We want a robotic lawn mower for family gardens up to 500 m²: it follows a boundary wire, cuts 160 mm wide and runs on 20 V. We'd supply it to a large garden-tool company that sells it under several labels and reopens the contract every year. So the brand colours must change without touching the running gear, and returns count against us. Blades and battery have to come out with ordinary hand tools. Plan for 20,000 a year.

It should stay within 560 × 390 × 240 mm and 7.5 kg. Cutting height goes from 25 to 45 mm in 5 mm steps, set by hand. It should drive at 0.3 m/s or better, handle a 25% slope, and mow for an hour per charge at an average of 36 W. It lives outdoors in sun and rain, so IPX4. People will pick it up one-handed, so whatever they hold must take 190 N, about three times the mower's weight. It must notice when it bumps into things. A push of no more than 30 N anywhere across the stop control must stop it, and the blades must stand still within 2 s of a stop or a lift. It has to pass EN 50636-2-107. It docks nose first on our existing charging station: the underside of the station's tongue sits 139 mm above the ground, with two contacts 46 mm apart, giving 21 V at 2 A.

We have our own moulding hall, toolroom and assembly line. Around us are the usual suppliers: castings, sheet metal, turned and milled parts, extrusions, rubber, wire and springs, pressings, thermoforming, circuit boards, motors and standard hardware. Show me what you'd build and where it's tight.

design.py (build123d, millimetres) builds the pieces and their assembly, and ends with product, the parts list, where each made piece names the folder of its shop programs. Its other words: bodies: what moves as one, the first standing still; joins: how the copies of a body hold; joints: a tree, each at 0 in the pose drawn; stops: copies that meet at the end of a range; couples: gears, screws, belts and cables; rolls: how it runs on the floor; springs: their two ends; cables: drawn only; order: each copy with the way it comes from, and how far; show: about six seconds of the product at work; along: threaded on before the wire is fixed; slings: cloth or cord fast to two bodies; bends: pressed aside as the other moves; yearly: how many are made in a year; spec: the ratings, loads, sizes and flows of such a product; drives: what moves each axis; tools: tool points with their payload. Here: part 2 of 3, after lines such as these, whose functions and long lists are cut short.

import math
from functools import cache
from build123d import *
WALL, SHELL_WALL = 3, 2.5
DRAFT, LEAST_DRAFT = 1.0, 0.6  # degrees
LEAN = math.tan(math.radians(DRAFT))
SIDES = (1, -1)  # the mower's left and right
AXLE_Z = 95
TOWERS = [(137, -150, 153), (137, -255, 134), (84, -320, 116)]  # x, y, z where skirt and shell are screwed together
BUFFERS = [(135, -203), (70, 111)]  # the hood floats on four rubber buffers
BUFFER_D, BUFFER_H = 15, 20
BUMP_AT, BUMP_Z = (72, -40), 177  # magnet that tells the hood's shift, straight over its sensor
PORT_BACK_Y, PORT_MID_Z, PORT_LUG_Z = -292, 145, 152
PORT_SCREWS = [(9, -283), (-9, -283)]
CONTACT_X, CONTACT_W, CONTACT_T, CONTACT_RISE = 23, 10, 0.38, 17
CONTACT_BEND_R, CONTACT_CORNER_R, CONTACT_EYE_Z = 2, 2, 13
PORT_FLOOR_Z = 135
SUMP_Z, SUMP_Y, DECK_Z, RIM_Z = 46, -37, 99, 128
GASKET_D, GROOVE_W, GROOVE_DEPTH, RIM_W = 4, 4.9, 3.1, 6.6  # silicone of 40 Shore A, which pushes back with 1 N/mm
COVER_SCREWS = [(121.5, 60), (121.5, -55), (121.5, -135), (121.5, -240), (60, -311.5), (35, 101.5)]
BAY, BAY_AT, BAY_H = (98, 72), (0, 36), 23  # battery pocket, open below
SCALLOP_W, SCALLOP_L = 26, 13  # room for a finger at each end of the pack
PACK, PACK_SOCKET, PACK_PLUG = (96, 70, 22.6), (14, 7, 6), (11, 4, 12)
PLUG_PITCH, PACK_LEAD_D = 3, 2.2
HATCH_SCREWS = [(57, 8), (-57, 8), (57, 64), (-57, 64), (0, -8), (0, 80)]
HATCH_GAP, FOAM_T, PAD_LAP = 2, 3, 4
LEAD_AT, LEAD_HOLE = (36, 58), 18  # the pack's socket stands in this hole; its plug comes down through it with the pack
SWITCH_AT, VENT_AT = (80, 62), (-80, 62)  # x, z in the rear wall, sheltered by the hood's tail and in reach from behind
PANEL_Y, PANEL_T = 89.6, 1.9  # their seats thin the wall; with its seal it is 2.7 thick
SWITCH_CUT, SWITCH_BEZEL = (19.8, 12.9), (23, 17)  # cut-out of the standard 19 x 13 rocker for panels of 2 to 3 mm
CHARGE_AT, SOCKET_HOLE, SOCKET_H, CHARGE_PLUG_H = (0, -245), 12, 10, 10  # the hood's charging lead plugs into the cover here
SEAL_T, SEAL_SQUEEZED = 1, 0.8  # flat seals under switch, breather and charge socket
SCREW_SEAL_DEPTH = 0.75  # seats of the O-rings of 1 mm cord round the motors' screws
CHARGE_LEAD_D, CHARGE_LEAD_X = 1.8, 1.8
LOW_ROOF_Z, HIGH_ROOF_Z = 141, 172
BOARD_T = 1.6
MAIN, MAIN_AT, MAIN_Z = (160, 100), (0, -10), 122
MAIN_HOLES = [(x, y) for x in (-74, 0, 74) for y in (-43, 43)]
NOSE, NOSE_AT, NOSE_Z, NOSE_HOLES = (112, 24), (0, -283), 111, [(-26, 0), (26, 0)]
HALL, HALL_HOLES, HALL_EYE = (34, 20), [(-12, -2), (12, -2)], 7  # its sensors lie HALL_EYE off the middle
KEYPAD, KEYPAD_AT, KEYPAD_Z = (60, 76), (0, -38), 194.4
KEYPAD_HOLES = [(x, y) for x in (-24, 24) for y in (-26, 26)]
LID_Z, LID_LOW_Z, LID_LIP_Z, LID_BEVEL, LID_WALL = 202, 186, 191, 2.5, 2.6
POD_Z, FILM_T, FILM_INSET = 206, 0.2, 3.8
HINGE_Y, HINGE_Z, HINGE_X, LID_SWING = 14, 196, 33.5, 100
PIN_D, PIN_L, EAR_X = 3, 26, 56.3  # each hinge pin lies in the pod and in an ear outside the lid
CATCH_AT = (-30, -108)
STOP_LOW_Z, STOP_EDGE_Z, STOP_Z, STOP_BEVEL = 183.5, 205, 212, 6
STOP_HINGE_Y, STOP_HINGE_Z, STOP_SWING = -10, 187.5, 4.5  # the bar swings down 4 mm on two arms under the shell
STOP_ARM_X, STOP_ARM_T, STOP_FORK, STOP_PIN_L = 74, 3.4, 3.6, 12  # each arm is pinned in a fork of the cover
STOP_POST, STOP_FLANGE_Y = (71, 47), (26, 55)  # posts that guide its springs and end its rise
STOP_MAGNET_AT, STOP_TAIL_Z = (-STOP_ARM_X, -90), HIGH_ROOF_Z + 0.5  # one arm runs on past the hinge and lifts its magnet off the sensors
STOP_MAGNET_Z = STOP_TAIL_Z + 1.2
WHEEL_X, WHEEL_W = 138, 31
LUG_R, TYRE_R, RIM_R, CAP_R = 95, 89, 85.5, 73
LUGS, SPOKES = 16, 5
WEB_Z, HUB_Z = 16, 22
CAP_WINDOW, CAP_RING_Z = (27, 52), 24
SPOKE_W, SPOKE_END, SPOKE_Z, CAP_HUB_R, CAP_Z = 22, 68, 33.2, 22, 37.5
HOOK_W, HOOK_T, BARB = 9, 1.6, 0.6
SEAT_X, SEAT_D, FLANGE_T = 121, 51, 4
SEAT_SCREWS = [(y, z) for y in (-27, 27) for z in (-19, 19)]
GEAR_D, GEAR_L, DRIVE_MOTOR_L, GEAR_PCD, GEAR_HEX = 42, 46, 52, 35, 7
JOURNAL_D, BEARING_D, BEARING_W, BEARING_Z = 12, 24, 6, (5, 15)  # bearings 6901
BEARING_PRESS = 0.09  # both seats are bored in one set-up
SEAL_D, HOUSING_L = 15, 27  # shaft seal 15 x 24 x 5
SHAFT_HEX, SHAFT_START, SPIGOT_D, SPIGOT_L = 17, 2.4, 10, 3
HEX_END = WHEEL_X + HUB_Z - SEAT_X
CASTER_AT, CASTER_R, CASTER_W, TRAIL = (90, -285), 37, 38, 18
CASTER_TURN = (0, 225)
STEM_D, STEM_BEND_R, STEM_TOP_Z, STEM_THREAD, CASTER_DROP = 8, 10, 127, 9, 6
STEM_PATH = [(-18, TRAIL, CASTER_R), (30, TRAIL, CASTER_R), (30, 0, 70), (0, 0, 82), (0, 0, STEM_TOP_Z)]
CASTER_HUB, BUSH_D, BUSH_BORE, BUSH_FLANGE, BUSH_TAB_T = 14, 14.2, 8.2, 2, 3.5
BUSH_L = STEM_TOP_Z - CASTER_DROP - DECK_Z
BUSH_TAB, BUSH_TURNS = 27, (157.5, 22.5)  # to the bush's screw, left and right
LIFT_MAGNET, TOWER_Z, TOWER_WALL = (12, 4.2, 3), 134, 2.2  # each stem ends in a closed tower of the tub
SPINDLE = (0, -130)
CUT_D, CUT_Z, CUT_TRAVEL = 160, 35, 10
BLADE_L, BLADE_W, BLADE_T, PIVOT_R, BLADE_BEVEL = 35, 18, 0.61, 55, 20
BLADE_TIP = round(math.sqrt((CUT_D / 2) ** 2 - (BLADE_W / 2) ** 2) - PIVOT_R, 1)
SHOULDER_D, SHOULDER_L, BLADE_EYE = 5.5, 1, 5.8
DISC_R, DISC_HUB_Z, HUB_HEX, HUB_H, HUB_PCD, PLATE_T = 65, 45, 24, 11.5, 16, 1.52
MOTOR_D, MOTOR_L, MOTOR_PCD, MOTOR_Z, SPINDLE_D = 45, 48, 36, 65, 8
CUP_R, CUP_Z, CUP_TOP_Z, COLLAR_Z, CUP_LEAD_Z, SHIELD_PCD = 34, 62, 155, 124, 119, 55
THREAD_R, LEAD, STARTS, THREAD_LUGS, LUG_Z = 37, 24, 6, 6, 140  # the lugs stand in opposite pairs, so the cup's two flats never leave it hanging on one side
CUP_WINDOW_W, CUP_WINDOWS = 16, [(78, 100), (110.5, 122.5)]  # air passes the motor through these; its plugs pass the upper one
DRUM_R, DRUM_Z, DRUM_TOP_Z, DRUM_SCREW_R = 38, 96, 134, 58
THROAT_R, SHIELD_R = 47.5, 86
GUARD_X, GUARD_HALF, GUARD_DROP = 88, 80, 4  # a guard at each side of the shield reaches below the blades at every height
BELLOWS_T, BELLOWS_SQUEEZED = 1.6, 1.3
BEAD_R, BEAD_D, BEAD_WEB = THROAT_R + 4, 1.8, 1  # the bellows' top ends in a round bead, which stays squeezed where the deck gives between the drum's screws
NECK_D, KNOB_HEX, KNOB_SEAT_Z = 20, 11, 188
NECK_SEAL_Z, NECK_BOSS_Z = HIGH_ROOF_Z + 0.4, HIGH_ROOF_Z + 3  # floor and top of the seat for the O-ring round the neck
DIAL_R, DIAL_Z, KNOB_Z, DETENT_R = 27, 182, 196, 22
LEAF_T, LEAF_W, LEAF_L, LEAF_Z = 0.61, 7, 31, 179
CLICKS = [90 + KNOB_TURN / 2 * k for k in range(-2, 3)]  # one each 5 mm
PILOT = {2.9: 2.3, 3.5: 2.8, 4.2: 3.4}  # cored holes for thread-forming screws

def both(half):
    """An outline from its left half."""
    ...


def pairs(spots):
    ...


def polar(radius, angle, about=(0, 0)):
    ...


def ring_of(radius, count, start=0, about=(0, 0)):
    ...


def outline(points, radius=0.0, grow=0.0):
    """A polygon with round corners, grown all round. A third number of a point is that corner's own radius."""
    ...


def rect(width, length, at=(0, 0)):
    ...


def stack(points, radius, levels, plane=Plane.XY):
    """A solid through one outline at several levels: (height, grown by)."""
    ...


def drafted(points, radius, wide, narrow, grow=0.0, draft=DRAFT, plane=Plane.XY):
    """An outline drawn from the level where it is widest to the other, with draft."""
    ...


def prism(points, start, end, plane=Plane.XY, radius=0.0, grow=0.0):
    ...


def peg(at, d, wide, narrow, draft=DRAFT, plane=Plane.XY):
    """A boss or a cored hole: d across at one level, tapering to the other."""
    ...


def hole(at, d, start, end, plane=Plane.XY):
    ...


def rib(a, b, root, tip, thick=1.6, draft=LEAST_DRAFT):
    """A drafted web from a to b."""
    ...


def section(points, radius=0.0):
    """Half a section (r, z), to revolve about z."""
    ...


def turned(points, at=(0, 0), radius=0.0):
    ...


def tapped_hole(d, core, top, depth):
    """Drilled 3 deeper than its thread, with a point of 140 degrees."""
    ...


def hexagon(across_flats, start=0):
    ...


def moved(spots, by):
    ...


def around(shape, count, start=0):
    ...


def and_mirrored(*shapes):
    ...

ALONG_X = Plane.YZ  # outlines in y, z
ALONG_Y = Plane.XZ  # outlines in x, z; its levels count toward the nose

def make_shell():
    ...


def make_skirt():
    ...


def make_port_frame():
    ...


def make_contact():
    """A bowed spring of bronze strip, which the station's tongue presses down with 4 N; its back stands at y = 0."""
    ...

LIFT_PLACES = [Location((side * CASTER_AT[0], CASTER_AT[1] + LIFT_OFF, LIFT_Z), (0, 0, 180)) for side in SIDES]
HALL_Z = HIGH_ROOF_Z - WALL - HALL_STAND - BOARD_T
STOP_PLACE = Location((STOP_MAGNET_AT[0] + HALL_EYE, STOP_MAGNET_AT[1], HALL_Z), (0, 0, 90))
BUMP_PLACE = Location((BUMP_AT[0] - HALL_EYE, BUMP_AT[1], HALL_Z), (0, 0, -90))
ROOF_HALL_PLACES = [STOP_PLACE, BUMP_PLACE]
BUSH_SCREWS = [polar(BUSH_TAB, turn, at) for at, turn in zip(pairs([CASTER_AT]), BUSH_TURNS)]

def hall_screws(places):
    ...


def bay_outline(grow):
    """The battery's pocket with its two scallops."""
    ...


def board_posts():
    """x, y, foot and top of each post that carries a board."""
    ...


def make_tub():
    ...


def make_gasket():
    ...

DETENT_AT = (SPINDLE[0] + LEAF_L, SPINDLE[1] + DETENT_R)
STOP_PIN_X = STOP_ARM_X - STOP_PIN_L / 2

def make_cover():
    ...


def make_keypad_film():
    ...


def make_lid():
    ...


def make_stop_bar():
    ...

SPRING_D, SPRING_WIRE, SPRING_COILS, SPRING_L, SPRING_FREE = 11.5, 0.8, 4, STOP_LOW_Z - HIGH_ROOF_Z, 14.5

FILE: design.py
def tube(outside, bore, height, z=0.0):
    with BuildPart() as ring:
        with BuildSketch(Plane.XY.offset(z)):
            Circle(outside / 2)
            Circle(bore / 2, mode=Mode.SUBTRACT)
        extrude(amount=height)
    return ring.part


def make_stop_spring():
    return tube(SPRING_D, SPRING_D - 2 * SPRING_WIRE, SPRING_L)


HATCH = (BAY[0] + 2 * SCALLOP_L + 16, BAY[1] + 28)
HATCH_Z = SUMP_Z - HATCH_GAP - WALL


def make_hatch():
    with BuildPart() as hatch:
        add(drafted(rect(*HATCH, BAY_AT), 10, SUMP_Z, HATCH_Z))
        add(prism(rect(*HATCH, BAY_AT), SUMP_Z - HATCH_GAP, SUMP_Z + 1, radius=10, grow=-2), mode=Mode.SUBTRACT)
        add([hole(at, 7, HATCH_Z + 1, SUMP_Z) for at in HATCH_SCREWS])
        add([hole(at, 3.9, HATCH_Z - 1, SUMP_Z + 1) for at in HATCH_SCREWS], mode=Mode.SUBTRACT)
    return hatch.part


def make_hatch_pad():
    """Seals the pocket's rim and presses the battery home."""
    with BuildPart() as pad:
        add(prism(bay_outline(PAD_LAP), 0, FOAM_T))
    return pad.part


def board(size, holes):
    with BuildPart() as blank:
        with BuildSketch():
            RectangleRounded(*size, 2)
            with Locations(holes):
                Circle(1.6, mode=Mode.SUBTRACT)
        extrude(amount=BOARD_T)
    return blank.part


def make_main_board():
    return board(MAIN, MAIN_HOLES)


def make_nose_board():
    return board(NOSE, NOSE_HOLES)


def make_hall_board():
    return board(HALL, HALL_HOLES)


def make_bump_board():
    return board(HALL, HALL_HOLES)


def make_keypad_board():
    return board(KEYPAD, KEYPAD_HOLES)


# ---------------------------------------------------------------- wheels and their drives

HOOKS = [180 / SPOKES + 360 / SPOKES * k for k in range(SPOKES)]


def wheel_room(grow=0.0):
    """The hollow inner side of the wheel."""
    return turned([(0, -1), (RIM_R - WALL + grow, -1), (RIM_R - WALL - 0.5 + grow, WHEEL_W - WALL + grow), (CAP_R + 2.7 - grow, WHEEL_W - WALL + grow), (CAP_R + 2.4 - grow, WEB_Z + grow), (0, WEB_Z + grow)])


def tread_keys():
    return around(rib((RIM_R - 1, 0), (RIM_R + 1.8, 0), 0, WHEEL_W - 3, 2.4), LUGS)


def rim_blank():
    return peg((0, 0), 2 * RIM_R, 0, WHEEL_W, LEAST_DRAFT).fuse(*tread_keys())


@cache
def make_wheel():
    ribs = around(rib((11, 0), (31, 0), WEB_Z + 1, 11, 2), 2 * SPOKES, 9) + around(rib((30, 0), (RIM_R, 0), WHEEL_W, 3, 2.2), 4 * SPOKES, 9)
    hoop = peg((0, 0), 63.6, WEB_Z + 1, 6) - peg((0, 0), 60.2, 5, WEB_Z + 2)
    with BuildPart() as wheel:
        add(rim_blank())
        add(turned([(0, WEB_Z + WALL), (CAP_R + 0.2, WEB_Z + WALL), (CAP_R + 0.5, WHEEL_W + 1), (0, WHEEL_W + 1)]), mode=Mode.SUBTRACT)
        add(wheel_room().cut(*ribs, hoop), mode=Mode.SUBTRACT)
        add([peg((0, 0), 24.5, WEB_Z + 1, 11), peg((0, 0), 24.5, WEB_Z + 1, HUB_Z + SPIGOT_L)])
        add(stack(hexagon(SHAFT_HEX + 0.1), 0, [(10.5, 1), (11.7, 0.2), (HUB_Z, 0)]), mode=Mode.SUBTRACT)
        add(hole((0, 0), SPIGOT_D + 0.2, HUB_Z - 1, HUB_Z + 4), mode=Mode.SUBTRACT)
        add(around(prism(rect(3.4, HOOK_W + 0.6, (CAP_WINDOW[1] + 1.15, 0)), WEB_Z - 1, WEB_Z + 4), SPOKES, HOOKS[0]), mode=Mode.SUBTRACT)
        add(turned([(79.4, WHEEL_W + 1), (79.4, WHEEL_W - 0.6), (80.6, WHEEL_W - 0.6), (80.6, WHEEL_W + 1)]), mode=Mode.SUBTRACT)
    return wheel.part


@cache
def make_tyre():
    half = WHEEL_W / 2
    lug = stack([(TYRE_R - 2, -3.3), (LUG_R - 0.05, -1.9, 0.8), (LUG_R - 0.05, 1.9, 0.8), (TYRE_R - 2, 3.3)], 0, [(0, -0.25), (half, 0), (WHEEL_W, -0.25)])
    with BuildPart() as tyre:
        revolve(section([(RIM_R - 2, 0), (TYRE_R - 0.3, 0, 1), (TYRE_R, half), (TYRE_R - 0.3, WHEEL_W, 1), (RIM_R - 2, WHEEL_W)]), Axis.Z)
        add(around(lug, LUGS))
        add(rim_blank(), mode=Mode.SUBTRACT)
    return tyre.part


def cap_body(inset):
    """The wheel cover's dished ring, its spokes and its hub, or the hollow behind them."""
    low, under = WEB_Z + WALL - bool(inset), CAP_RING_Z - bool(inset)
    inner, outer = CAP_WINDOW
    ring = turned([(outer + inset, under), (outer + 0.15 + inset, 27 - inset), (CAP_R - 3, 32 - inset), (CAP_R - 0.3 - inset, 32 - inset), (CAP_R - inset, low), (CAP_R - 4, low), (CAP_R - 4, under)])
    plan = [(10, SPOKE_W / 2, 0), (10, -SPOKE_W / 2, 0), (SPOKE_END, -SPOKE_W / 2 + 1, 9), (SPOKE_END, SPOKE_W / 2 - 1, 9)]
    spoke = drafted(plan, 0, low, SPOKE_Z - inset, 1.3 - inset, 6) - turned([(outer - 0.1, 0), (outer, under), (CAP_R, under), (CAP_R, 0)])
    hub = turned([(0, low), (inner - inset, low), (inner - 0.3 - inset, 29.5 - inset), (CAP_HUB_R + 0.5 - inset, 31 - inset), (CAP_HUB_R - inset, CAP_Z - 1.5 - inset * 0.8), (CAP_HUB_R - 4 - inset / 2, CAP_Z - inset), (0, CAP_Z - inset)])
    return ring.fuse(hub, *around(spoke, SPOKES))


def cap_hook():
    """Its barb has a ramp each way, so that the cover can be pulled off to reach the wheel's bolt."""
    r, crest = CAP_WINDOW[1], WEB_Z - BARB
    return prism([(r - 0.4, 25.5), (r - 0.5, WEB_Z), (r - 0.5 - BARB, crest), (r - 0.5 - BARB, crest - 0.4), (r, crest - 2.4), (r - 0.6 + HOOK_T, crest - 2.4), (r - 0.4 + HOOK_T, 25.5)], -HOOK_W / 2, HOOK_W / 2, ALONG_Y)


@cache
def make_wheel_cover():
    flute = drafted([(CAP_HUB_R + 3, 9, 2), (CAP_HUB_R + 3, -9, 2), (SPOKE_END - 1.5, -8.2, 7.5), (SPOKE_END - 1.5, 8.2, 7.5)], 0, SPOKE_Z + 0.3, SPOKE_Z - 0.7, draft=45)
    with BuildPart() as cap:
        add(cap_body(0))
        add(cap_body(2.1), mode=Mode.SUBTRACT)
        add(around(cap_hook(), SPOKES, HOOKS[0]))
        add([*around(flute, SPOKES), turned([(11, CAP_Z + 1), (12.2, CAP_Z - 1), (14.8, CAP_Z - 1), (15.5, CAP_Z + 1)])], mode=Mode.SUBTRACT)
    return cap.part


GEAR_SCREWS = ring_of(GEAR_PCD / 2, 4, 45)


@cache
def make_bearing_housing():
    r, shoulder = (BEARING_D - BEARING_PRESS) / 2, (BEARING_Z[0] + BEARING_W, BEARING_Z[1])
    with BuildPart() as housing:
        add(drafted(rect(66, 54), 8, 0, FLANGE_T))
        add(peg((0, 0), 29.2, FLANGE_T - 1, HOUSING_L, LEAST_DRAFT))
        add(around(Solid.make_loft([outline([(r + 1, -w), (end, -w), (end, w), (r + 1, w)]).translate((0, 0, z)) for z, end, w in ((FLANGE_T - 1, 25, 1.2), (15, r + 2, 1))], ruled=True), 4))
        bore = [(r + 0.5, 0), (r, 0.5), (r, shoulder[0]), (r - 1.2, shoulder[0]), (r - 1.15, shoulder[1]), (r, shoulder[1]), (r, SHAFT_SHOULDER), (r + 0.05, SHAFT_SHOULDER + 0.5), (r + 0.1, HOUSING_L - 0.5), (r + 0.55, HOUSING_L)]
        revolve(section([(0, 0), *bore, (0, HOUSING_L)]), Axis.Z, mode=Mode.SUBTRACT)
        revolve(section([(22.2, -1), (22.2, 1.5), (24.8, 1.5), (24.8, -1)]), Axis.Z, mode=Mode.SUBTRACT)  # O-ring 45 x 2
        add([hole(at, d, -1, FLANGE_T + 0.01) for spots, d in ((SEAT_SCREWS, 4.6), (GEAR_SCREWS, 3.4)) for at in spots], mode=Mode.SUBTRACT)
        add([hole(at, 5.9, -1, SCREW_SEAL_DEPTH) for at in GEAR_SCREWS], mode=Mode.SUBTRACT)  # O-rings 3.5 x 1
    return housing.part


SHAFT_END, SHAFT_SHOULDER, HEX_START = HEX_END + SPIGOT_L, BEARING_Z[1] + BEARING_W, HOUSING_L + 1
JOURNAL_OVER = 0.01  # k6 in the bearings
RING_GROOVE_D, RING_GROOVE_W, SOCKET_DEPTH, BOLT_DEPTH = 11.5, 1.1, 10, 13


def make_wheel_shaft():
    r, groove = (JOURNAL_D + JOURNAL_OVER) / 2, BEARING_Z[0]
    with BuildPart() as shaft:
        revolve(section([(0, SHAFT_START), (r - 0.4, SHAFT_START), (r, SHAFT_START + 0.4), (r, groove - RING_GROOVE_W), (RING_GROOVE_D / 2, groove - RING_GROOVE_W), (RING_GROOVE_D / 2, groove), (r, groove),
                         (r, SHAFT_SHOULDER), (SEAL_D / 2 - 0.4, SHAFT_SHOULDER), (SEAL_D / 2, SHAFT_SHOULDER + 0.7), (SEAL_D / 2, HEX_END), (SPIGOT_D / 2, HEX_END), (SPIGOT_D / 2, SHAFT_END - 0.4), (SPIGOT_D / 2 - 0.4, SHAFT_END), (0, SHAFT_END)]), Axis.Z)
        add(prism(hexagon(SHAFT_HEX), HEX_START, HEX_END))
        add([prism(hexagon(GEAR_HEX + 0.1), SHAFT_START - 1, SHAFT_START + SOCKET_DEPTH), turned([(0, SHAFT_START), (3.5, SHAFT_START), (3.5, SHAFT_START + 12), (0, SHAFT_START + 13.3)])], mode=Mode.SUBTRACT)
        add(tapped_hole(6, 5, SHAFT_END, BOLT_DEPTH), mode=Mode.SUBTRACT)
    return shaft.part


# ---------------------------------------------------------------- casters


def stem_line():
    with BuildLine() as path:
        FilletPolyline(*STEM_PATH, radius=STEM_BEND_R)
    return path.wire()


def make_caster_stem():
    path = stem_line()
    with BuildPart() as stem:
        with BuildSketch(Plane(STEM_PATH[0], z_dir=(1, 0, 0))):
            Circle(STEM_D / 2)
        sweep(path=path)
        add(tapped_hole(4, 3.3, STEM_TOP_Z, STEM_THREAD), mode=Mode.SUBTRACT)
    return stem.part


def caster_room(grow=0.0):
    side = CASTER_W / 2
    return turned([(6.4 - grow, -4), (CASTER_R - WALL + grow + 0.15, -4), (CASTER_R - WALL - 0.6 + grow, side - WALL + grow, 8.5 + grow), (22 - grow, side - WALL + grow), (18 - grow, CASTER_HUB - WALL + grow), (6.7 - grow, CASTER_HUB - WALL + grow)])


@cache
def make_caster_half():
    """Two are welded rim to rim; the three ribs stand proud and centre the other half."""
    side, inside = CASTER_W / 2, CASTER_R - WALL
    with BuildPart() as half:
        revolve(section([(STEM_D / 2 + 0.25, 0), (CASTER_R, 0), (CASTER_R - 0.6, side, 11), (21, side), (17, CASTER_HUB), (STEM_D / 2 + 0.12, CASTER_HUB)]), Axis.Z)
        add(caster_room().cut(*around(rib((5, 0), (CASTER_R, 0), side, 0, 1.8), 3, 30)), mode=Mode.SUBTRACT)
        add(around(rib((inside - 6, 0), (inside - 0.1, 0), 0.5, -3, 1.4, 2), 3, 30))
        revolve(section([(22.4, side + 1), (22.6, side - 0.6), (23.6, side - 0.6), (23.8, side + 1)]), Axis.Z, mode=Mode.SUBTRACT)
    return half.part


def make_caster_bush():
    """It carries the whole caster, slips into its tower from below and is held by one screw through its tab."""
    bore, r, low = BUSH_BORE / 2, BUSH_D / 2, -BUSH_TAB_T
    top = r - BUSH_L * LEAN * LEAST_DRAFT
    with BuildPart() as bush:
        revolve(section([(0, low), (10.9, low), (11, 0), (r, 0), (top, BUSH_L - 0.8), (top - 0.5, BUSH_L), (0, BUSH_L)]), Axis.Z)
        add(drafted([(0, -9, 0), (BUSH_TAB + 5, -4.8), (BUSH_TAB + 5, 4.8), (0, 9, 0)], 4.5, 0, low))
        revolve(section([(0, low), (8.5, low), (8.4, -BUSH_FLANGE), (bore + 0.4, -BUSH_FLANGE), (bore, 0.4 - BUSH_FLANGE), (bore, BUSH_L), (0, BUSH_L)]), Axis.Z, mode=Mode.SUBTRACT)
        add(hole((BUSH_TAB, 0), 3.9, low - 1, 1), mode=Mode.SUBTRACT)
    return bush.part


# ---------------------------------------------------------------- cutter and its height unit, built about the spindle

MOTOR_SCREWS, SHIELD_SCREWS, HUB_SCREWS = ring_of(MOTOR_PCD / 2, 4), ring_of(SHIELD_PCD / 2, 4, 45), ring_of(HUB_PCD / 2, 3, 90)
DRUM_FLANGE_Z, SHIELD_Z = DECK_Z + WALL + BELLOWS_SQUEEZED, CUP_Z - BELLOWS_SQUEEZED
BEAD_Z = DRUM_FLANGE_Z - BELLOWS_SQUEEZED / 2
KEY_W, SLEEVE_ROOF_Z, LUG_SPAN = 3, CUP_TOP_Z + CUT_TRAVEL, 24


def thread_piece(corners, z, start, span):
    """A length of the height thread: its section (r, dz) swept along the helix that passes angle 0 at z."""
    rise = LEAD * span / 360
    path = Edge.make_helix(LEAD, rise, CUP_R, center=(0, 0, z))
    piece = Solid.sweep(section([(r, z + dz) for r, dz in corners]), Wire([path]), is_frenet=True)
    return piece.rotate(Axis.Z, start).translate((0, 0, LEAD * start / 360))


def cup_room():
    return peg((0, 0), 2 * CUP_R - 4.3, CUP_TOP_Z + 1, MOTOR_Z, LEAST_DRAFT)


@cache
def make_motor_cup():
    pitch = LEAD / STARTS
    ridge = [(CUP_R - 0.75, -1.55), (THREAD_R, -0.55), (THREAD_R, 0.55), (CUP_R - 0.75, 1.55)]
    band = turned([(CUP_R - 1, COLLAR_Z + 1), (THREAD_R + 1, COLLAR_Z + 1), (THREAD_R + 1, CUP_TOP_Z - 2.5), (CUP_R - 1, CUP_TOP_Z - 0.5)])
    flats = prism(both([(CUP_R - 3.6, 45), (CUP_R - 2.2, 0), (CUP_R - 3.6, -45)]), COLLAR_Z, CUP_TOP_Z)  # where the mould's jaws meet
    threads = [helix & flats for helix in around(thread_piece(ridge, LUG_Z - 4.5 * pitch, 0, 570) & band, STARTS)]
    seal = CUP_Z - 4.5
    with BuildPart() as cup:
        revolve(section([(0, seal), (10.4, seal), (10.5, CUP_Z), (CUP_R, CUP_Z), (CUP_R, COLLAR_Z), (THREAD_R + 0.3, COLLAR_Z), (THREAD_R + 0.3, COLLAR_Z + 2), (CUP_R, COLLAR_Z + 2), (CUP_R, CUP_TOP_Z), (0, CUP_TOP_Z)]), Axis.Z)
        add(around(prism(rect(4, KEY_W, (THREAD_R - 2, 0)), DRUM_Z - CUT_TRAVEL, COLLAR_Z + 1), 2))
        add(threads)
        add(cup_room().cut(*(peg(at, 8, MOTOR_Z - 1, MOTOR_Z + 10) for at in SHIELD_SCREWS)), mode=Mode.SUBTRACT)
        revolve(section([(0, seal), (8.4, seal), (8, seal + 0.4), (8, CUP_Z), (5, CUP_Z), (5, MOTOR_Z - 1.5), (10.05, MOTOR_Z - 1.5), (10.05, MOTOR_Z), (0, MOTOR_Z)]), Axis.Z, mode=Mode.SUBTRACT)
        add([hole(at, 4.4, CUP_Z - 1, MOTOR_Z + 1) for at in MOTOR_SCREWS] + [hole(at, PILOT[3.5], CUP_Z - 1, CUP_Z + 10.5) for at in SHIELD_SCREWS], mode=Mode.SUBTRACT)
        add([hole(at, 6.9, MOTOR_Z - SCREW_SEAL_DEPTH, MOTOR_Z + 1) for at in MOTOR_SCREWS], mode=Mode.SUBTRACT)  # O-rings 4.5 x 1
        for low, high in CUP_WINDOWS:
            add(around(drafted(rect(CUP_WINDOW_W, high - low, (0, (low + high) / 2)), 2, CUP_R + 1, CUP_R - 6, 0.1, plane=ALONG_Y), 2), mode=Mode.SUBTRACT)
    return cup.part


@cache
def make_guide_drum():
    rest, out = COLLAR_Z - CUT_TRAVEL, DRUM_R + WALL
    screws = ring_of(DRUM_SCREW_R, 4, 45)
    guides = around(rib((CUP_R + 0.15, 0), (DRUM_R + 1, 0), DRUM_Z, rest, 2.2), 4, 45)
    keyway = [rib((CUP_R + 0.15, v), (DRUM_R + 1, v), DRUM_Z, rest, 2) for v in (-KEY_W / 2 - 1.1, KEY_W / 2 + 1.1)]
    with BuildPart() as drum:
        revolve(section([(DRUM_R - 0.3, DRUM_Z), (out - 0.3, DRUM_Z), (out, DRUM_FLANGE_Z), (DRUM_SCREW_R + 4, DRUM_FLANGE_Z), (DRUM_SCREW_R + 4, DRUM_FLANGE_Z + WALL), (out + 0.1, DRUM_FLANGE_Z + WALL), (out - 0.2, DRUM_TOP_Z), (DRUM_R + 0.4, DRUM_TOP_Z), (DRUM_R + 0.1, DRUM_TOP_Z - 0.5)]), Axis.Z)
        add([*guides, *and_mirrored(*keyway), *(hole(at, 7.5, DECK_Z + WALL, DRUM_FLANGE_Z + 1) for at in screws)])
        add(around(rib((out - 1, 0), (DRUM_SCREW_R - 2, 0), DRUM_FLANGE_Z + 1, DRUM_FLANGE_Z + 12, 1.8), 6))
        add([hole(at, 3.9, DECK_Z, DRUM_FLANGE_Z + 4) for at in screws], mode=Mode.SUBTRACT)
        add(around(drafted(rect(10, 12, (0, DRUM_R)), 0, DRUM_TOP_Z + 1, DRUM_FLANGE_Z + WALL + 0.5), 2), mode=Mode.SUBTRACT)  # slots for air; the motor leads rise and fall in the rear one
    return drum.part


def sleeve_windows(low):
    """Openings in the sleeve's roof, over its lugs."""
    top, half = SLEEVE_ROOF_Z + 5, LUG_SPAN / 2 + 2
    ring = turned([(CUP_R - 0.2, low), (THREAD_R + 0.9, low), (THREAD_R + 1.25, top), (CUP_R - 0.6, top)]).rotate(Axis.Z, 180)
    wedge = drafted([(0, 0), polar(2 * CUP_R, -half), polar(2 * CUP_R, half)], 0, top + 1, low - 1, 0.35, LEAST_DRAFT)
    return around((ring & wedge).solid(), THREAD_LUGS)


@cache
def make_height_sleeve():
    top, neck = SLEEVE_ROOF_Z + WALL, NECK_D / 2
    lug = thread_piece([(CUP_R + 0.5, -0.65), (THREAD_R + 1.5, -1.7), (THREAD_R + 1.5, 1.7), (CUP_R + 0.5, 0.65)], LUG_Z, -LUG_SPAN / 2, LUG_SPAN)
    with BuildPart() as sleeve:
        revolve(section([(0, top + 7.3), (neck - 2.6, top + 7.3), (neck - 2.4, SLEEVE_ROOF_Z), (THREAD_R + 0.5, SLEEVE_ROOF_Z), (THREAD_R + 0.8, DRUM_TOP_Z), (THREAD_R + 3.5, DRUM_TOP_Z), (THREAD_R + 3.1, top),
                         (neck + 0.06, top), (neck - 0.05, top + 9.5), (neck - 0.6, top + 10.5), (0, top + 10.5)]), Axis.Z)
        add(drafted(hexagon(KNOB_HEX), 0, top + 10, KNOB_SEAT_Z, draft=LEAST_DRAFT))
        add([*sleeve_windows(LUG_Z), peg((0, 0), PILOT[3.5] + 0.12, KNOB_SEAT_Z + 1, top + 9.3, LEAST_DRAFT)], mode=Mode.SUBTRACT)  # the screw's hole is blind
        add(around(lug, THREAD_LUGS))
    return sleeve.part


@cache
def make_height_knob():
    low, dial_top = NECK_BOSS_Z + 0.9, DIAL_Z + WALL
    notch = prism([(-2.2, DIAL_Z - 0.2), (2.2, DIAL_Z - 0.2), (0, DIAL_Z + 0.9)], DETENT_R - 4.2, DIAL_R + 1, ALONG_X)
    with BuildPart() as knob:
        revolve(section([(0, DIAL_Z), (NECK_D / 2 + 0.1, DIAL_Z), (NECK_D / 2 + 0.2, low), (NECK_D / 2 + 2.1, low), (NECK_D / 2 + 2.2, DIAL_Z), (DIAL_R, DIAL_Z), (DIAL_R, dial_top),
                         (8.3, dial_top), (8.2, KNOB_SEAT_Z + WALL), (0, KNOB_SEAT_Z + WALL)]), Axis.Z)
        add(around(drafted([(6, -1.6), (DIAL_R - 6, -1.6, 1.4), (DIAL_R - 6, 1.6, 1.4), (6, 1.6)], 0, dial_top - 1, KNOB_Z), 4, 45))  # wings for the fingers
        add([drafted(hexagon(KNOB_HEX + 0.15), 0, DIAL_Z - 3.5, KNOB_SEAT_Z, draft=LEAST_DRAFT), hole((0, 0), 3.9, KNOB_SEAT_Z - 1, KNOB_Z)], mode=Mode.SUBTRACT)
        add([notch.rotate(Axis.Z, angle) for angle in CLICKS], mode=Mode.SUBTRACT)
        add([prism(rect(5, 1, (DIAL_R - 2, 0)), dial_top - 0.5, dial_top + 1).rotate(Axis.Z, angle + 180) for angle in CLICKS], mode=Mode.SUBTRACT)
    return knob.part


LEAF_RAMP, LEAF_RADIUS, LEAF_TAIL = 30, 2.5, 4
LEAF_HOLES = [(LEAF_L, 3.2), (LEAF_L - 6, 2.2)]  # x, diameter: screw and peg


def leaf_line():
    """Corners of the leaf's underside, from its screw's end to its tip; its nose lies at x = 0."""
    rise = DIAL_Z + 0.3 - LEAF_Z
    slope = math.tan(math.radians(LEAF_RAMP))
    return [(LEAF_L + LEAF_TAIL, 0), (rise / slope, 0), (0, rise), (-3, rise - 3 * slope)]


def make_detent_leaf():
    a, b, c, d = leaf_line()
    t, ramp = LEAF_T, math.radians(LEAF_RAMP)
    upper = [(d[0] - t * math.sin(ramp), d[1] + t * math.cos(ramp)), (0, c[1] + t / math.cos(ramp), LEAF_RADIUS + t), (b[0] + t * math.tan(ramp / 2), t, LEAF_RADIUS), (a[0], t)]
    with BuildPart() as leaf:
        add(prism([a, (*b, LEAF_RADIUS + t), (*c, LEAF_RADIUS), d, *upper], -LEAF_W / 2, LEAF_W / 2, ALONG_Y))
        add([hole((x, 0), d, -1, 1) for x, d in LEAF_HOLES], mode=Mode.SUBTRACT)
    return leaf.part


def bellows_line():
    """The middle of the bellows' wall, from the cup's floor up to the tub's deck."""
    folds = [(THROAT_R - 7.5 if k % 2 else THROAT_R - 1.5, CUP_Z + 3 + 4.5 * k) for k in range(7)]
    return [(THROAT_R - 7.5, SHIELD_Z), *folds, (THROAT_R - 3.5, DRUM_Z + 1), (THROAT_R - 1.5, DRUM_FLANGE_Z - 1)]


def make_bellows():
    line = bellows_line()
    with BuildPart() as bellows:
        revolve(section([(r + side * 0.8, z, 0.8 * (line[0][1] < z < DRUM_Z)) for side in SIDES for r, z in line[::side]]), Axis.Z)
        add([tube(2 * line[0][0] + 1.6, 2 * CUP_R - 5, BELLOWS_T, CUP_Z - BELLOWS_T), tube(2 * BEAD_R, 2 * line[-1][0] - 2.4, BEAD_WEB, BEAD_Z - BEAD_WEB / 2)])
        with Locations((0, 0, BEAD_Z)):
            Torus(BEAD_R, BEAD_D / 2)
    return bellows.part


def make_blade_shield():
    under, rim, low = SHIELD_Z - WALL, CUT_Z + 6, CUT_Z - GUARD_DROP
    x, y = GUARD_X - 1.7, GUARD_HALF - 5
    guard = prism([(-y, rim + 1), (-y, rim), (8 - y, low, 3), (y - 8, low, 3), (y, rim), (y, rim + 1)], x - 2, x + 2, ALONG_X) & rib((x, -y - 2), (x, y + 2), rim + 1, low - 1, 2.6)
    with BuildPart() as shield:
        revolve(section([(23, under), (33.4, under), (33.6, under - 9), (35.2, under - 9), (35.4, under), (62, under, 8), (SHIELD_R - WALL, rim + 5, 4), (SHIELD_R - WALL + 0.2, rim), (SHIELD_R, rim),
                         (SHIELD_R - 0.2, rim + 6.3, 6), (62.7, SHIELD_Z, 10), (23, SHIELD_Z)]), Axis.Z)
        add(drafted(rect(2 * GUARD_X, 2 * GUARD_HALF), 4, rim, rim + WALL) - hole((0, 0), 2 * SHIELD_R - WALL, rim - 1, rim + WALL + 1))
        add(and_mirrored(guard))
        add([hole(at, 7, SHIELD_Z - 1, CUP_Z) for at in SHIELD_SCREWS])
        add([hole(at, 3.9, under - 1, CUP_Z + 1) for at in SHIELD_SCREWS], mode=Mode.SUBTRACT)
    return shield.part


FLAT, SPINDLE_END_Z, SPINDLE_THREAD, BORE_LEAD = SPINDLE_D / 2 - 0.8, DISC_HUB_Z - 3, 12, 0.3


def hub_bore():
    """The D of the motor's shaft."""
    half = math.sqrt((SPINDLE_D / 2) ** 2 - FLAT**2)
    return Wire([Edge.make_three_point_arc((half, -FLAT), (0, SPINDLE_D / 2), (-half, -FLAT)), Edge.make_line((-half, -FLAT), (half, -FLAT))])

def make_cutter_hub():
    """The shaft's flat drives it; a screw in the shaft's end holds it up, through the hub plate."""
    mouth = SPINDLE_D / 2 + BORE_LEAD
    with BuildPart() as hub:
        with BuildSketch():
            RegularPolygon(HUB_HEX / 2, 6, major_radius=False)
            add(Face(hub_bore()), mode=Mode.SUBTRACT)
            with Locations(HUB_SCREWS):
                Circle(2, mode=Mode.SUBTRACT)
        extrude(amount=HUB_H)
        revolve(section([(0, HUB_H - mouth), (mouth, HUB_H), (0, HUB_H)]), Axis.Z, mode=Mode.SUBTRACT)
    return hub.part


PIVOTS, PAD_Z = ring_of(PIVOT_R, 3, 90), CUT_Z + SHOULDER_L


@cache
def make_cutter_disc():
    low, under = PAD_Z + 1, DISC_HUB_Z - 3
    with BuildPart() as disc:
        revolve(section([(SPINDLE_D / 2 + 0.05, under), (32, under), (44, low), (DISC_R, low), (DISC_R - 0.2, low + 5), (DISC_R - 2, low + 5), (DISC_R - 2.2, low + WALL), (44.5, low + WALL), (32.5, DISC_HUB_Z),
                         (31, DISC_HUB_Z), (30.8, DISC_HUB_Z + 8), (29.2, DISC_HUB_Z + 8), (29, DISC_HUB_Z), (SPINDLE_D / 2 + 0.05, DISC_HUB_Z)]), Axis.Z)
        add([part for at in PIVOTS for part in (peg(at, 15, low + 1, PAD_Z), peg(at, 10.3, low + 1, PAD_Z + 7.4))])
        add([hole(at, 4.4, under - 1, DISC_HUB_Z + 1) for at in HUB_SCREWS], mode=Mode.SUBTRACT)
        add([hole(at, 5, PAD_Z - 1, PAD_Z + 8) for at in PIVOTS], mode=Mode.SUBTRACT)  # M4 inserts, flush below: the screws' shoulders tighten on brass
    return disc.part


PLATE_D, PLATE_HOLE, PLATE_HOLES = 28, 4.5, [(0, 0), *HUB_SCREWS]


def make_hub_plate():
    with BuildPart() as plate:
        with BuildSketch():
            Circle(PLATE_D / 2)
            with Locations(PLATE_HOLES):
                Circle(PLATE_HOLE / 2, mode=Mode.SUBTRACT)
        extrude(amount=PLATE_T)
    return plate.part


BLADE_OUTLINE = [(BLADE_TIP, BLADE_W / 2, 0.5), (BLADE_TIP - BLADE_L + 5, BLADE_W / 2, 0.5), (BLADE_TIP - BLADE_L, BLADE_W / 2 - 5, 0.5)]
BLADE_OUTLINE += [(x, -y, r) for x, y, r in reversed(BLADE_OUTLINE)]


def make_blade():
    run = 2 * BLADE_T / math.tan(math.radians(BLADE_BEVEL))
    with BuildPart() as blade:
        add(prism(BLADE_OUTLINE, 0, BLADE_T))
        add(hole((0, 0), BLADE_EYE, -1, 1), mode=Mode.SUBTRACT)
        add([prism([(side * BLADE_W / 2, 0), (side * BLADE_W / 2, 2 * BLADE_T), (side * (BLADE_W / 2 - run), 2 * BLADE_T)], -BLADE_L, BLADE_L, ALONG_X) for side in SIDES], mode=Mode.SUBTRACT)
    return blade.part


BLADE_SCREW_HEAD, BLADE_SCREW_L, BLADE_SCREW_KEY, BLADE_SCREW_SOCKET = (8.5, 2.8), 7, 2.5, 1.8
RELIEF_D, THREAD_START = 3.1, -SHOULDER_L - 1.4  # a groove under the shoulder lets it seat on the insert


def make_blade_screw():
    """A shoulder screw, M4; z = 0 is the face under its head."""
    (head, high), neck, end = BLADE_SCREW_HEAD, RELIEF_D / 2, -SHOULDER_L - BLADE_SCREW_L
    with BuildPart() as screw:
        revolve(section([(0, high), (head / 2, high, 0.8), (head / 2, 0), (SHOULDER_D / 2, 0), (SHOULDER_D / 2, -SHOULDER_L),
                         (neck, -SHOULDER_L), (neck, THREAD_START), (2, THREAD_START), (2, end), (0, end)]), Axis.Z)
        add(prism(hexagon(BLADE_SCREW_KEY), high - BLADE_SCREW_SOCKET, high + 1), mode=Mode.SUBTRACT)
    return screw.part


# ---------------------------------------------------------------- bought parts


def make_gearmotor():
    """Planetary gearbox, motor and Hall board's cap; four M3 holes on a 35 mm circle."""
    end = -GEAR_L - DRIVE_MOTOR_L
    with BuildPart() as case:
        revolve(section([(0, -8), (4.05, -8), (4.05, 2), (BEARING_D / 2 - 0.08, 2), (BEARING_D / 2 - 0.08, 0), (GEAR_D / 2, 0), (GEAR_D / 2, -GEAR_L), (19, -GEAR_L), (19, -GEAR_L - 2), (20.8, -GEAR_L - 2), (20.8, end + 10), (19.5, end + 10), (19.5, end, 2), (0, end)]), Axis.Z)
        add([hole(at, 3, 1, -7) for at in GEAR_SCREWS], mode=Mode.SUBTRACT)
    return case.part


def make_gearmotor_output():
    with BuildPart() as output:
        add([hole((0, 0), 8, -7.9, SHAFT_START - 0.2), prism(hexagon(GEAR_HEX), 2.1, SHAFT_START + SOCKET_DEPTH - 0.5)])
    return output.part


def make_cutter_motor():
    with BuildPart() as case:
        revolve(section([(SPINDLE_D / 2 + 0.05, -1.4), (10, -1.4), (10, 0), (MOTOR_D / 2, 0), (MOTOR_D / 2, MOTOR_L, 2), (0, MOTOR_L), (0, MOTOR_L - 6), (SPINDLE_D / 2 + 0.05, MOTOR_L - 6)]), Axis.Z)
        add([hole(at, 4, -1, 7) for at in MOTOR_SCREWS], mode=Mode.SUBTRACT)
    return case.part


def make_cutter_rotor():
    end = SPINDLE_END_Z - MOTOR_Z
    with BuildPart() as rotor:
        revolve(section([(0, end), (SPINDLE_D / 2 - 0.5, end), (SPINDLE_D / 2 - 0.01, end + 0.5), (SPINDLE_D / 2 - 0.01, MOTOR_L - 6.1), (0, MOTOR_L - 6.1)]), Axis.Z)
        add([prism(rect(10, 2, (0, -FLAT - 0.98)), end - 1, DISC_HUB_Z + HUB_H + 0.5 - MOTOR_Z), hole((0, 0), 4, end - 1, end + SPINDLE_THREAD)], mode=Mode.SUBTRACT)
    return rotor.part


def make_battery():
    """Five 18650 cells side by side in a tray, with their protection board and its socket."""
    w, l, h = PACK
    at = (LEAD_AT[0] - BAY_AT[0], LEAD_AT[1] - BAY_AT[1])
    with BuildPart() as pack:
        add(prism(rect(w, l), 0, h, radius=4))
        add(prism(rect(w - 4, l - 12), h - 9, h + 1), mode=Mode.SUBTRACT)
        add([hole((18.3 * k, h - 10), 18, -l / 2 + 2, l / 2 - 2, ALONG_Y) for k in range(-2, 3)])
        add(prism(rect(*PACK_SOCKET[:2], at), h - 8, h + PACK_SOCKET[2]))
        add(prism(plug_outline(at), h, h + PACK_SOCKET[2]), mode=Mode.SUBTRACT)
    return pack.part


def plug_outline(at=(0, 0)):
    """Two corners are cut off: it goes in one way only."""
    x, y = PACK_PLUG[0] / 2, PACK_PLUG[1] / 2
    return moved(both([(x, -y), (x, y - 1), (x - 1, y)]), at)


def make_battery_plug():
    with BuildPart() as plug:
        add(prism(plug_outline(), 0, PACK_PLUG[2], grow=0.025))
        add([hole((PLUG_PITCH * k, 0), PACK_LEAD_D, -1, PACK_PLUG[2] + 1) for k in (-1, 0, 1)], mode=Mode.SUBTRACT)
    return plug.part


def grooved_pin(length):
    r = PIN_D / 2
    with BuildPart() as pin:
        revolve(section([(0, 0), (r - 0.3, 0), (r, 0.6), (r, length * 0.65), (r + 0.045, length * 0.8), (r + 0.045, length), (0, length)]), Axis.Z)
    return pin.part


def make_buffer():
    with BuildPart() as buffer:
        r = BUFFER_D / 2
        revolve(section([(2.5, 0), (r, 0), (r, 2), (r - 1.5, BUFFER_H / 2), (r, BUFFER_H - 2), (r, BUFFER_H), (2.5, BUFFER_H), (2.5, BUFFER_H + 8), (0, BUFFER_H + 8), (0, 7), (2.5, 7)]), Axis.Z)
    return buffer.part


def charge_key(grow=0.0):
    """The charge plug's nose; a flat lets it go in one way only."""
    return hole((0, 0), 9 + 2 * grow, SOCKET_H - 6, SOCKET_H) - prism(rect(12, 4, (0, 5.4 + grow)), 0, SOCKET_H + 1)


def charge_lead_holes():
    return [hole(at, CHARGE_LEAD_D, -WALL - 4, SOCKET_H + CHARGE_PLUG_H + 1) for at in pairs([(CHARGE_LEAD_X, 0)])]


def make_charge_socket():
    r = SOCKET_HOLE / 2
    with BuildPart() as socket:
        revolve(section([(0, -WALL - 3), (r - 0.6, -WALL - 3), (r + 0.4, -WALL), (r, -WALL), (r, SEAL_SQUEEZED), (8.5, SEAL_SQUEEZED), (8.5, 3), (6.5, 3), (6.5, SOCKET_H), (0, SOCKET_H)]), Axis.Z)
        add([charge_key(), *charge_lead_holes()], mode=Mode.SUBTRACT)
    return socket.part


def make_charge_plug():
    with BuildPart() as plug:
        revolve(section([(0, SOCKET_H), (6.5, SOCKET_H), (6.5, SOCKET_H + CHARGE_PLUG_H, 2), (0, SOCKET_H + CHARGE_PLUG_H)]), Axis.Z)
        add(charge_key(0.025))
        add(charge_lead_holes(), mode=Mode.SUBTRACT)
    return plug.part


SWITCH_BODY, SWITCH_DEPTH = (19.4, 12.7), 17


def make_switch_seal():
    with BuildPart() as seal:
        add(prism(rect(*SWITCH_BEZEL), 0, SEAL_T, radius=1))
        add(prism(rect(*SWITCH_BODY), -1, 2), mode=Mode.SUBTRACT)
    return seal.part


def make_breather():
    r = SOCKET_HOLE / 2
    with BuildPart() as vent:
        revolve(section([(0, -5), (8.5, -5, 2), (8.5, -SEAL_SQUEEZED), (r, -SEAL_SQUEEZED), (r, PANEL_T), (r + 0.4, PANEL_T), (r - 0.6, PANEL_T + 3), (4.6, PANEL_T + 3), (4.6, -2), (0, -2)]), Axis.Z)
    return vent.part


def make_retaining_ring():
    with BuildPart() as ring:
        add(tube(15, RING_GROOVE_D, 1))
        add(prism(rect(2, 10, (0, 7)), -1, 2), mode=Mode.SUBTRACT)
    return ring.part


def make_collar():
    with BuildPart() as collar:
        add(tube(16, STEM_D + 0.04, 8))
        add(hole((0, 4), 4, 0, 10, ALONG_Y), mode=Mode.SUBTRACT)
    return collar.part


def make_main_switch():
    """Its rocker lies under a boot that is sealed to the bezel; a clip at each end opens behind the wall."""
    side, barb, grip = SWITCH_BODY[0] / 2, SWITCH_CUT[0] / 2 + 0.4, SEAL_SQUEEZED + PANEL_T - 0.05
    with BuildPart() as switch:
        add([prism(rect(*SWITCH_BEZEL), 0, 2, radius=1), prism(rect(*SWITCH_BODY), -11, 0), stack(rect(20, 14), 3, [(2, 0), (5, -0.5), (6.5, -2)])])
        add(and_mirrored(prism([(side - 1, -grip), (barb, -grip), (side - 1, -9)], -3, 3, ALONG_Y), prism(rect(0.8, 4.8, (3.5, 0)), -SWITCH_DEPTH, -11)))
    return switch.part


def pan_screw(d, length, head, high, point=0.0):
    with BuildPart() as screw:
        revolve(section([(0, -length), (0.1 * d if point else 0.39 * d, -length), (d / 2, (point or 0.12 * d) - length), (d / 2, 0), (head / 2, 0), (head / 2, high, 0.55 * high), (0, high)]), Axis.Z)
        add([prism(rect(*size), high * 0.4, high + 1) for size in ((head / 2, 0.22 * d), (0.22 * d, head / 2))], mode=Mode.SUBTRACT)
    return screw.part


def tapping_screw(d, length):
    return pan_screw(d, length, round(1.9 * d, 1), 0.83 * d, 0.8 * d)


def keyed_screw(d, length, head, high, key):
    """A socket screw, or without a head a set screw."""
    with BuildPart() as screw:
        add(hole((0, 0), d, 0, -length))
        if head:
            add(hole((0, 0), head, 0, high))
        add(prism(hexagon(key), high - d / 2, high + 1), mode=Mode.SUBTRACT)
    return screw.part


def hex_bolt(d, length, across_flats, high):
    with BuildPart() as bolt:
        add([hole((0, 0), d, 0, -length), prism(hexagon(across_flats), 0, high)])
    return bolt.part


def rod(d, length):
    with BuildPart() as pin:
        add(hole((0, 0), d, 0, length))
    return pin.part


def o_ring(bore, cord):
    with BuildPart() as ring:
        Torus((bore + cord) / 2, cord / 2)
    return ring.part


# ---------------------------------------------------------------- where the copies stand

DOWN = Rot(180, 0, 0)
WHEEL_TURN = (23, 8)
SEATS = [Location(Plane((side * SEAT_X, 0, AXLE_Z), (0, side, 0), (side, 0, 0))) for side in SIDES]
SHAFTS = [seat * Rot(0, 0, turn) for seat, turn in zip(SEATS, WHEEL_TURN)]
WHEELS = [shaft * Pos(0, 0, WHEEL_X - SEAT_X) for shaft in SHAFTS]
STEMS = [Pos(*at) * Rot(0, 0, turn) for at, turn in zip(pairs([CASTER_AT]), CASTER_TURN)]
ROLLERS = [stem * Pos(0, TRAIL, CASTER_R) * Rot(0, 90, 0) for stem in STEMS]
COLLAR_LOW_Z = DECK_Z - BUSH_FLANGE - 8
CUTTER = Pos(*SPINDLE)
BLADES = [CUTTER * Rot(0, 0, 90 + 120 * k) * Pos(PIVOT_R, 0, CUT_Z) for k in range(3)]
HALLS = [*LIFT_PLACES, STOP_PLACE]
SWITCH, VENT = (Pos(x, PANEL_Y, z) * Rot(turn, 0, 0) for (x, z), turn in ((SWITCH_AT, -90), (VENT_AT, 90)))
CHARGE = Pos(*CHARGE_AT, LOW_ROOF_Z)
CONTACTS = [Pos(side * CONTACT_X, PORT_BACK_Y, PORT_FLOOR_Z) for side in SIDES]
TOWER_TOPS = [(side * x, y, z) for x, y, z in TOWERS for side in SIDES]

if __name__ == "__main__":
    screw_29, short_29, screw_35, screw_42 = tapping_screw(2.9, 9.5), tapping_screw(2.9, 6.5), tapping_screw(3.5, 13), tapping_screw(4.2, 13)
    m3_pan, m4_pan, m5_pan, m4_cap, m4_set = pan_screw(3, 10, 5.6, 2.4), pan_screw(4, 8, 8, 3.1), pan_screw(5, 8, 9.5, 3.7), keyed_screw(4, 12, 7, 4, 3), keyed_screw(4, 6, 0, 0, 2)
    inner_ring, outer_ring, magnet, buffer, bush = tube(15.8, JOURNAL_D, BEARING_W), tube(BEARING_D, 16.4, BEARING_W), rod(6, 3), make_buffer(), make_caster_bush()
    gearmotor, gear_output, shaft, stem, collar = make_gearmotor(), make_gearmotor_output(), make_wheel_shaft(), make_caster_stem(), make_collar()
    blade, blade_screw, hall_board, contact, stop_spring = make_blade(), make_blade_screw(), make_hall_board(), make_contact(), make_stop_spring()
    assembly = Compound(children=[
        Location() * make_tub(),  # Tub-1
        Location((0, 0, RIM_Z - GROOVE_DEPTH + GASKET_D / 2)) * make_gasket(),  # Gasket-1
        Location() * make_cover(),  # Cover-1
        *[Pos(*at, RIM_Z + WALL) * screw_35 for at in pairs(COVER_SCREWS)],  # Cover screw
        Location() * make_shell(),  # Shell-1
        Location() * make_skirt(),  # Skirt-1
        *[Pos(x, y, z - 2.1) * DOWN * screw_35 for x, y, z in TOWER_TOPS],  # Skirt screw
        Location() * make_port_frame(),  # Port frame-1
        *[Pos(*at, PORT_LUG_Z - WALL) * DOWN * screw_35 for at in PORT_SCREWS],  # Port screw
        *[place * contact for place in CONTACTS],  # Charging contact
        *[place * Pos(0, -CONTACT_T, CONTACT_EYE_Z) * Rot(90, 0, 0) * screw_29 for place in CONTACTS],  # Contact screw
        *[Pos(*at, RIM_Z + BUFFER_H) * DOWN * tube(6, 5, 9.5, -9.5) for at in pairs(BUFFERS)],  # Hood insert
        *[Pos(*at, RIM_Z) * buffer for at in pairs(BUFFERS)],  # Hood buffer
        *[Pos(*at, RIM_Z - 3) * DOWN * m5_pan for at in pairs(BUFFERS)],  # Buffer screw
        Location((*BUMP_AT, BUMP_Z)) * magnet,  # Magnet-1
        Location((*STOP_MAGNET_AT, STOP_MAGNET_Z)) * magnet,  # Magnet-2
        Location((*CATCH_AT, LID_LOW_Z - 3)) * magnet,  # Magnet-3
        Location((*CATCH_AT, LID_LOW_Z + 0.2)) * magnet,  # Magnet-4
        Location() * make_lid(),  # Lid-1
        *[Pos(side * HINGE_X, HINGE_Y, HINGE_Z) * Rot(0, 90 * side, 0) * grooved_pin(PIN_L) for side in SIDES],  # Hinge pin
        Location((0, 0, POD_Z - FILM_T)) * make_keypad_film(),  # Keypad film-1
        Location() * make_stop_bar(),  # Stop bar-1
        *[Pos(side * STOP_PIN_X, STOP_HINGE_Y, STOP_HINGE_Z) * Rot(0, 90 * side, 0) * grooved_pin(STOP_PIN_L) for side in SIDES],  # Stop pin
        *[Pos(*at, HIGH_ROOF_Z) * stop_spring for at in pairs([STOP_POST])],  # Stop spring
        *[Pos(*at, STOP_LOW_Z + WALL) * tube(12, 4.3, 1) for at in pairs([STOP_POST])],  # Stop washer
        *[Pos(*at, STOP_LOW_Z + WALL + 1) * screw_35 for at in pairs([STOP_POST])],  # Stop screw
        *[seat * make_bearing_housing() for seat in SEATS],  # Bearing housing
        *[seat * Pos(0, 0, 0.5) * o_ring(45, 2) for seat in SEATS],  # Housing O-ring
        *[seat * Pos(*at, FLANGE_T) * screw_42 for seat in SEATS for at in SEAT_SCREWS],  # Housing screw
        *[seat * Pos(*at, SCREW_SEAL_DEPTH / 2) * o_ring(3.5, 1) for seat in SEATS for at in GEAR_SCREWS],  # Gearmotor O-ring
        *[seat * gearmotor for seat in SEATS],  # Gearmotor
        *[place * gear_output for place in SHAFTS],  # Gearmotor output
        *[seat * Pos(*at, FLANGE_T) * m3_pan for seat in SEATS for at in GEAR_SCREWS],  # Gearmotor screw
        *[seat * Pos(0, 0, z) * outer_ring for seat in SEATS for z in BEARING_Z],  # Bearing outer ring
        *[seat * Pos(0, 0, z) * inner_ring for seat in SEATS for z in BEARING_Z],  # Bearing inner ring
        *[seat * Pos(0, 0, HOUSING_L - 5.2) * tube(BEARING_D + 0.25, SEAL_D, 5) for seat in SEATS],  # Wheel shaft seal
        *[place * shaft for place in SHAFTS],  # Wheel shaft
        *[place * Pos(0, 0, BEARING_Z[0] - 1) * make_retaining_ring() for place in SHAFTS],  # Retaining ring
        *[place * make_wheel() for place in WHEELS],  # Wheel
        *[place * make_tyre() for place in WHEELS],  # Tyre
        *[place * Pos(0, 0, SHAFT_END) * tube(18, 6.4, 1.6) for place in SHAFTS],  # Wheel washer
        *[place * Pos(0, 0, SHAFT_END + 1.6) * hex_bolt(6, 12, 10, 4) for place in SHAFTS],  # Wheel bolt
        *[place * make_wheel_cover() for place in WHEELS],  # Wheel cover
        *[Pos(*at, DECK_Z) * Rot(0, 0, turn) * bush for at, turn in zip(pairs([CASTER_AT]), BUSH_TURNS)],  # Caster bush
        *[Pos(*at, DECK_Z - BUSH_TAB_T) * DOWN * screw_35 for at in BUSH_SCREWS],  # Bush screw
        *[place * stem for place in STEMS],  # Caster stem
        *[place * Pos(0, 0, COLLAR_LOW_Z) * collar for place in STEMS],  # Stem collar
        *[place * Pos(0, -STEM_D / 2 - 6, COLLAR_LOW_Z + 4) * Rot(90, 0, 0) * m4_set for place in STEMS],  # Collar screw
        *[place * Pos(0, 0, STEM_TOP_Z) * tube(*LIFT_MAGNET) for place in STEMS],  # Lift magnet
        *[place * Pos(0, 0, STEM_TOP_Z + LIFT_MAGNET[2]) * m4_pan for place in STEMS],  # Magnet screw
        *[place * turn * make_caster_half() for place in ROLLERS for turn in (Location(), DOWN)],  # Caster half
        *[place * turn * Pos(0, 0, CASTER_HUB + 0.2) * tube(15, STEM_D - 0.06, 0.8) for place in ROLLERS for turn in (Location(), DOWN)],  # Push-on washer
        CUTTER * make_bellows(),  # Bellows-1
        CUTTER * make_guide_drum(),  # Guide drum-1
        *[Pos(*at, DRUM_FLANGE_Z + WALL) * screw_35 for at in ring_of(DRUM_SCREW_R, 4, 45, SPINDLE)],  # Drum screw
        CUTTER * make_motor_cup(),  # Motor cup-1
        CUTTER * make_height_sleeve(),  # Height sleeve-1
        CUTTER * Pos(0, 0, SLEEVE_ROOF_Z + WALL) * tube(27, NECK_D + 0.5, HIGH_ROOF_Z - SLEEVE_ROOF_Z - 2 * WALL),  # Wave washer-1
        CUTTER * Pos(0, 0, NECK_SEAL_Z + 1.1) * o_ring(NECK_D, 2),  # Sleeve O-ring-1
        CUTTER * make_height_knob(),  # Height knob-1
        CUTTER * Pos(0, 0, KNOB_SEAT_Z + WALL) * screw_35,  # Knob screw-1
        Location((SPINDLE[0], DETENT_AT[1], LEAF_Z)) * make_detent_leaf(),  # Detent leaf-1
        Location((*DETENT_AT, LEAF_Z + LEAF_T)) * short_29,  # Detent screw-1
        *[CUTTER * Pos(*at, MOTOR_Z - SCREW_SEAL_DEPTH / 2) * o_ring(4.5, 1) for at in MOTOR_SCREWS],  # Motor O-ring
        CUTTER * Pos(0, 0, MOTOR_Z) * make_cutter_motor(),  # Cutter motor-1
        CUTTER * Pos(0, 0, MOTOR_Z) * make_cutter_rotor(),  # Cutter rotor-1
        *[CUTTER * Pos(*at, CUP_Z) * DOWN * m4_pan for at in MOTOR_SCREWS],  # Motor screw
        CUTTER * Pos(0, 0, CUP_Z - 4) * tube(16.25, SPINDLE_D - 0.02, 4),  # Spindle seal-1
        CUTTER * make_blade_shield(),  # Blade shield-1
        *[CUTTER * Pos(*at, SHIELD_Z - WALL) * DOWN * screw_35 for at in SHIELD_SCREWS],  # Shield screw
        CUTTER * Pos(0, 0, DISC_HUB_Z) * make_cutter_hub(),  # Cutter hub-1
        CUTTER * make_cutter_disc(),  # Cutter disc-1
        CUTTER * Pos(0, 0, SPINDLE_END_Z - PLATE_T) * make_hub_plate(),  # Hub plate-1
        *[CUTTER * Pos(*at, SPINDLE_END_Z - PLATE_T) * DOWN * m4_cap for at in HUB_SCREWS],  # Disc screw
        CUTTER * Pos(0, 0, SPINDLE_END_Z - PLATE_T) * DOWN * m4_cap,  # Spindle screw-1
        *[CUTTER * Pos(*at, PAD_Z) * DOWN * tube(5, 4, 6, -6) for at in PIVOTS],  # Blade insert
        *[place * blade for place in BLADES],  # Blade
        *[place * DOWN * blade_screw for place in BLADES],  # Blade screw
        Location((*MAIN_AT, MAIN_Z)) * make_main_board(),  # Main board-1
        Location((*NOSE_AT, NOSE_Z)) * make_nose_board(),  # Nose board-1
        *[place * hall_board for place in HALLS],  # Hall board
        BUMP_PLACE * make_bump_board(),  # Bump board-1
        Location((*KEYPAD_AT, KEYPAD_Z)) * make_keypad_board(),  # Keypad board-1
        *[Pos(x, y, z + BOARD_T) * screw_29 for x, y, _, z in board_posts()],  # Board screw
        *[Pos(*at, HALL_Z) * DOWN * screw_29 for at in hall_screws(ROOF_HALL_PLACES)],  # Sensor screw
        *[Pos(*at, KEYPAD_Z) * DOWN * screw_29 for at in moved(KEYPAD_HOLES, KEYPAD_AT)],  # Keypad screw
        Location((*BAY_AT, SUMP_Z + BAY_H - PACK[2])) * make_battery(),  # Battery-1
        Location((*LEAD_AT, SUMP_Z + BAY_H)) * make_battery_plug(),  # Battery plug-1
        Location((*BAY_AT, SUMP_Z - HATCH_GAP)) * make_hatch_pad(),  # Hatch pad-1
        Location() * make_hatch(),  # Hatch-1
        *[Pos(*at, HATCH_Z) * DOWN * screw_35 for at in HATCH_SCREWS],  # Hatch screw
        SWITCH * Pos(0, 0, SEAL_SQUEEZED) * make_main_switch(),  # Main switch-1
        SWITCH * make_switch_seal(),  # Switch seal-1
        VENT * make_breather(),  # Breather-1
        VENT * Pos(0, 0, -SEAL_T) * tube(16.5, SOCKET_HOLE, SEAL_T),  # Breather seal-1
        CHARGE * make_charge_socket(),  # Charge socket-1
        CHARGE * tube(16.5, SOCKET_HOLE, SEAL_T),  # Socket seal-1
        CHARGE * make_charge_plug(),  # Charge plug-1
    ])


# ---------------------------------------------------------------- the product


def made(name, material, finish, **more):
    return {name: {"folder": name.lower().replace(" ", "_"), "material": material, "finish": finish, **more}}


def bought(what, *names, **more):
    return {name: {"bought": what, **more} for name in names}


def thread(d, pitch, start, end, male=False):
    return {"male": male, "d": d, "pitch": pitch, "from": list(start), "to": list(end)}


def copies(name, first, last=None):
    """Name-1 to Name-first, or Name-first to Name-last."""
    return [f"{name}-{k}" for k in (range(first, last + 1) if last else range(1, first + 1))]


def of_side(k, *names, each=1):
    """The copies of the left (1) or right (2) side."""
    return [copy for name in names for copy in copies(name, (k - 1) * each + 1, k * each)]


def put(names, way=None, travel=0, **more):
    return {"put": [names] if isinstance(names, str) else names, **({"from": list(way), "travel": travel} if way else {}), **more}


def point(place, x=0, y=0, z=0):
    return [round(v, 3) for v in (place * Pos(x, y, z)).position]


def way(place, x=0, y=0, z=0):
    return [round(v, 6) for v in (place * Pos(x, y, z)).position - place.position]


RED, BLACK, GREY = "#f01018 plastic", "#26282b plastic", "#3c4044 plastic"
UP, BELOW, AHEAD, BEHIND = (0, 0, 1), (0, 0, -1), (0, -1, 0), (0, 1, 0)
HANDS = ((1, "left", 1), (2, "right", -1))
WHEEL_MOTOR = "brushless gear motor 42 mm, 18 V 12 W, 100:1 in three stages, 41 rpm, with Hall sensors"
CUTTER_MOTOR = "brushless motor 45 mm, 18 V 50 W, 3100 rpm, with Hall sensors, winding thermistor and two sealed 608 bearings"

PIECES = {
    **made("Shell", "ASA", RED), **made("Skirt", "PP", GREY), **made("Port frame", "ASA", BLACK), **made("Charging contact", "phosphor bronze", "nickel"),
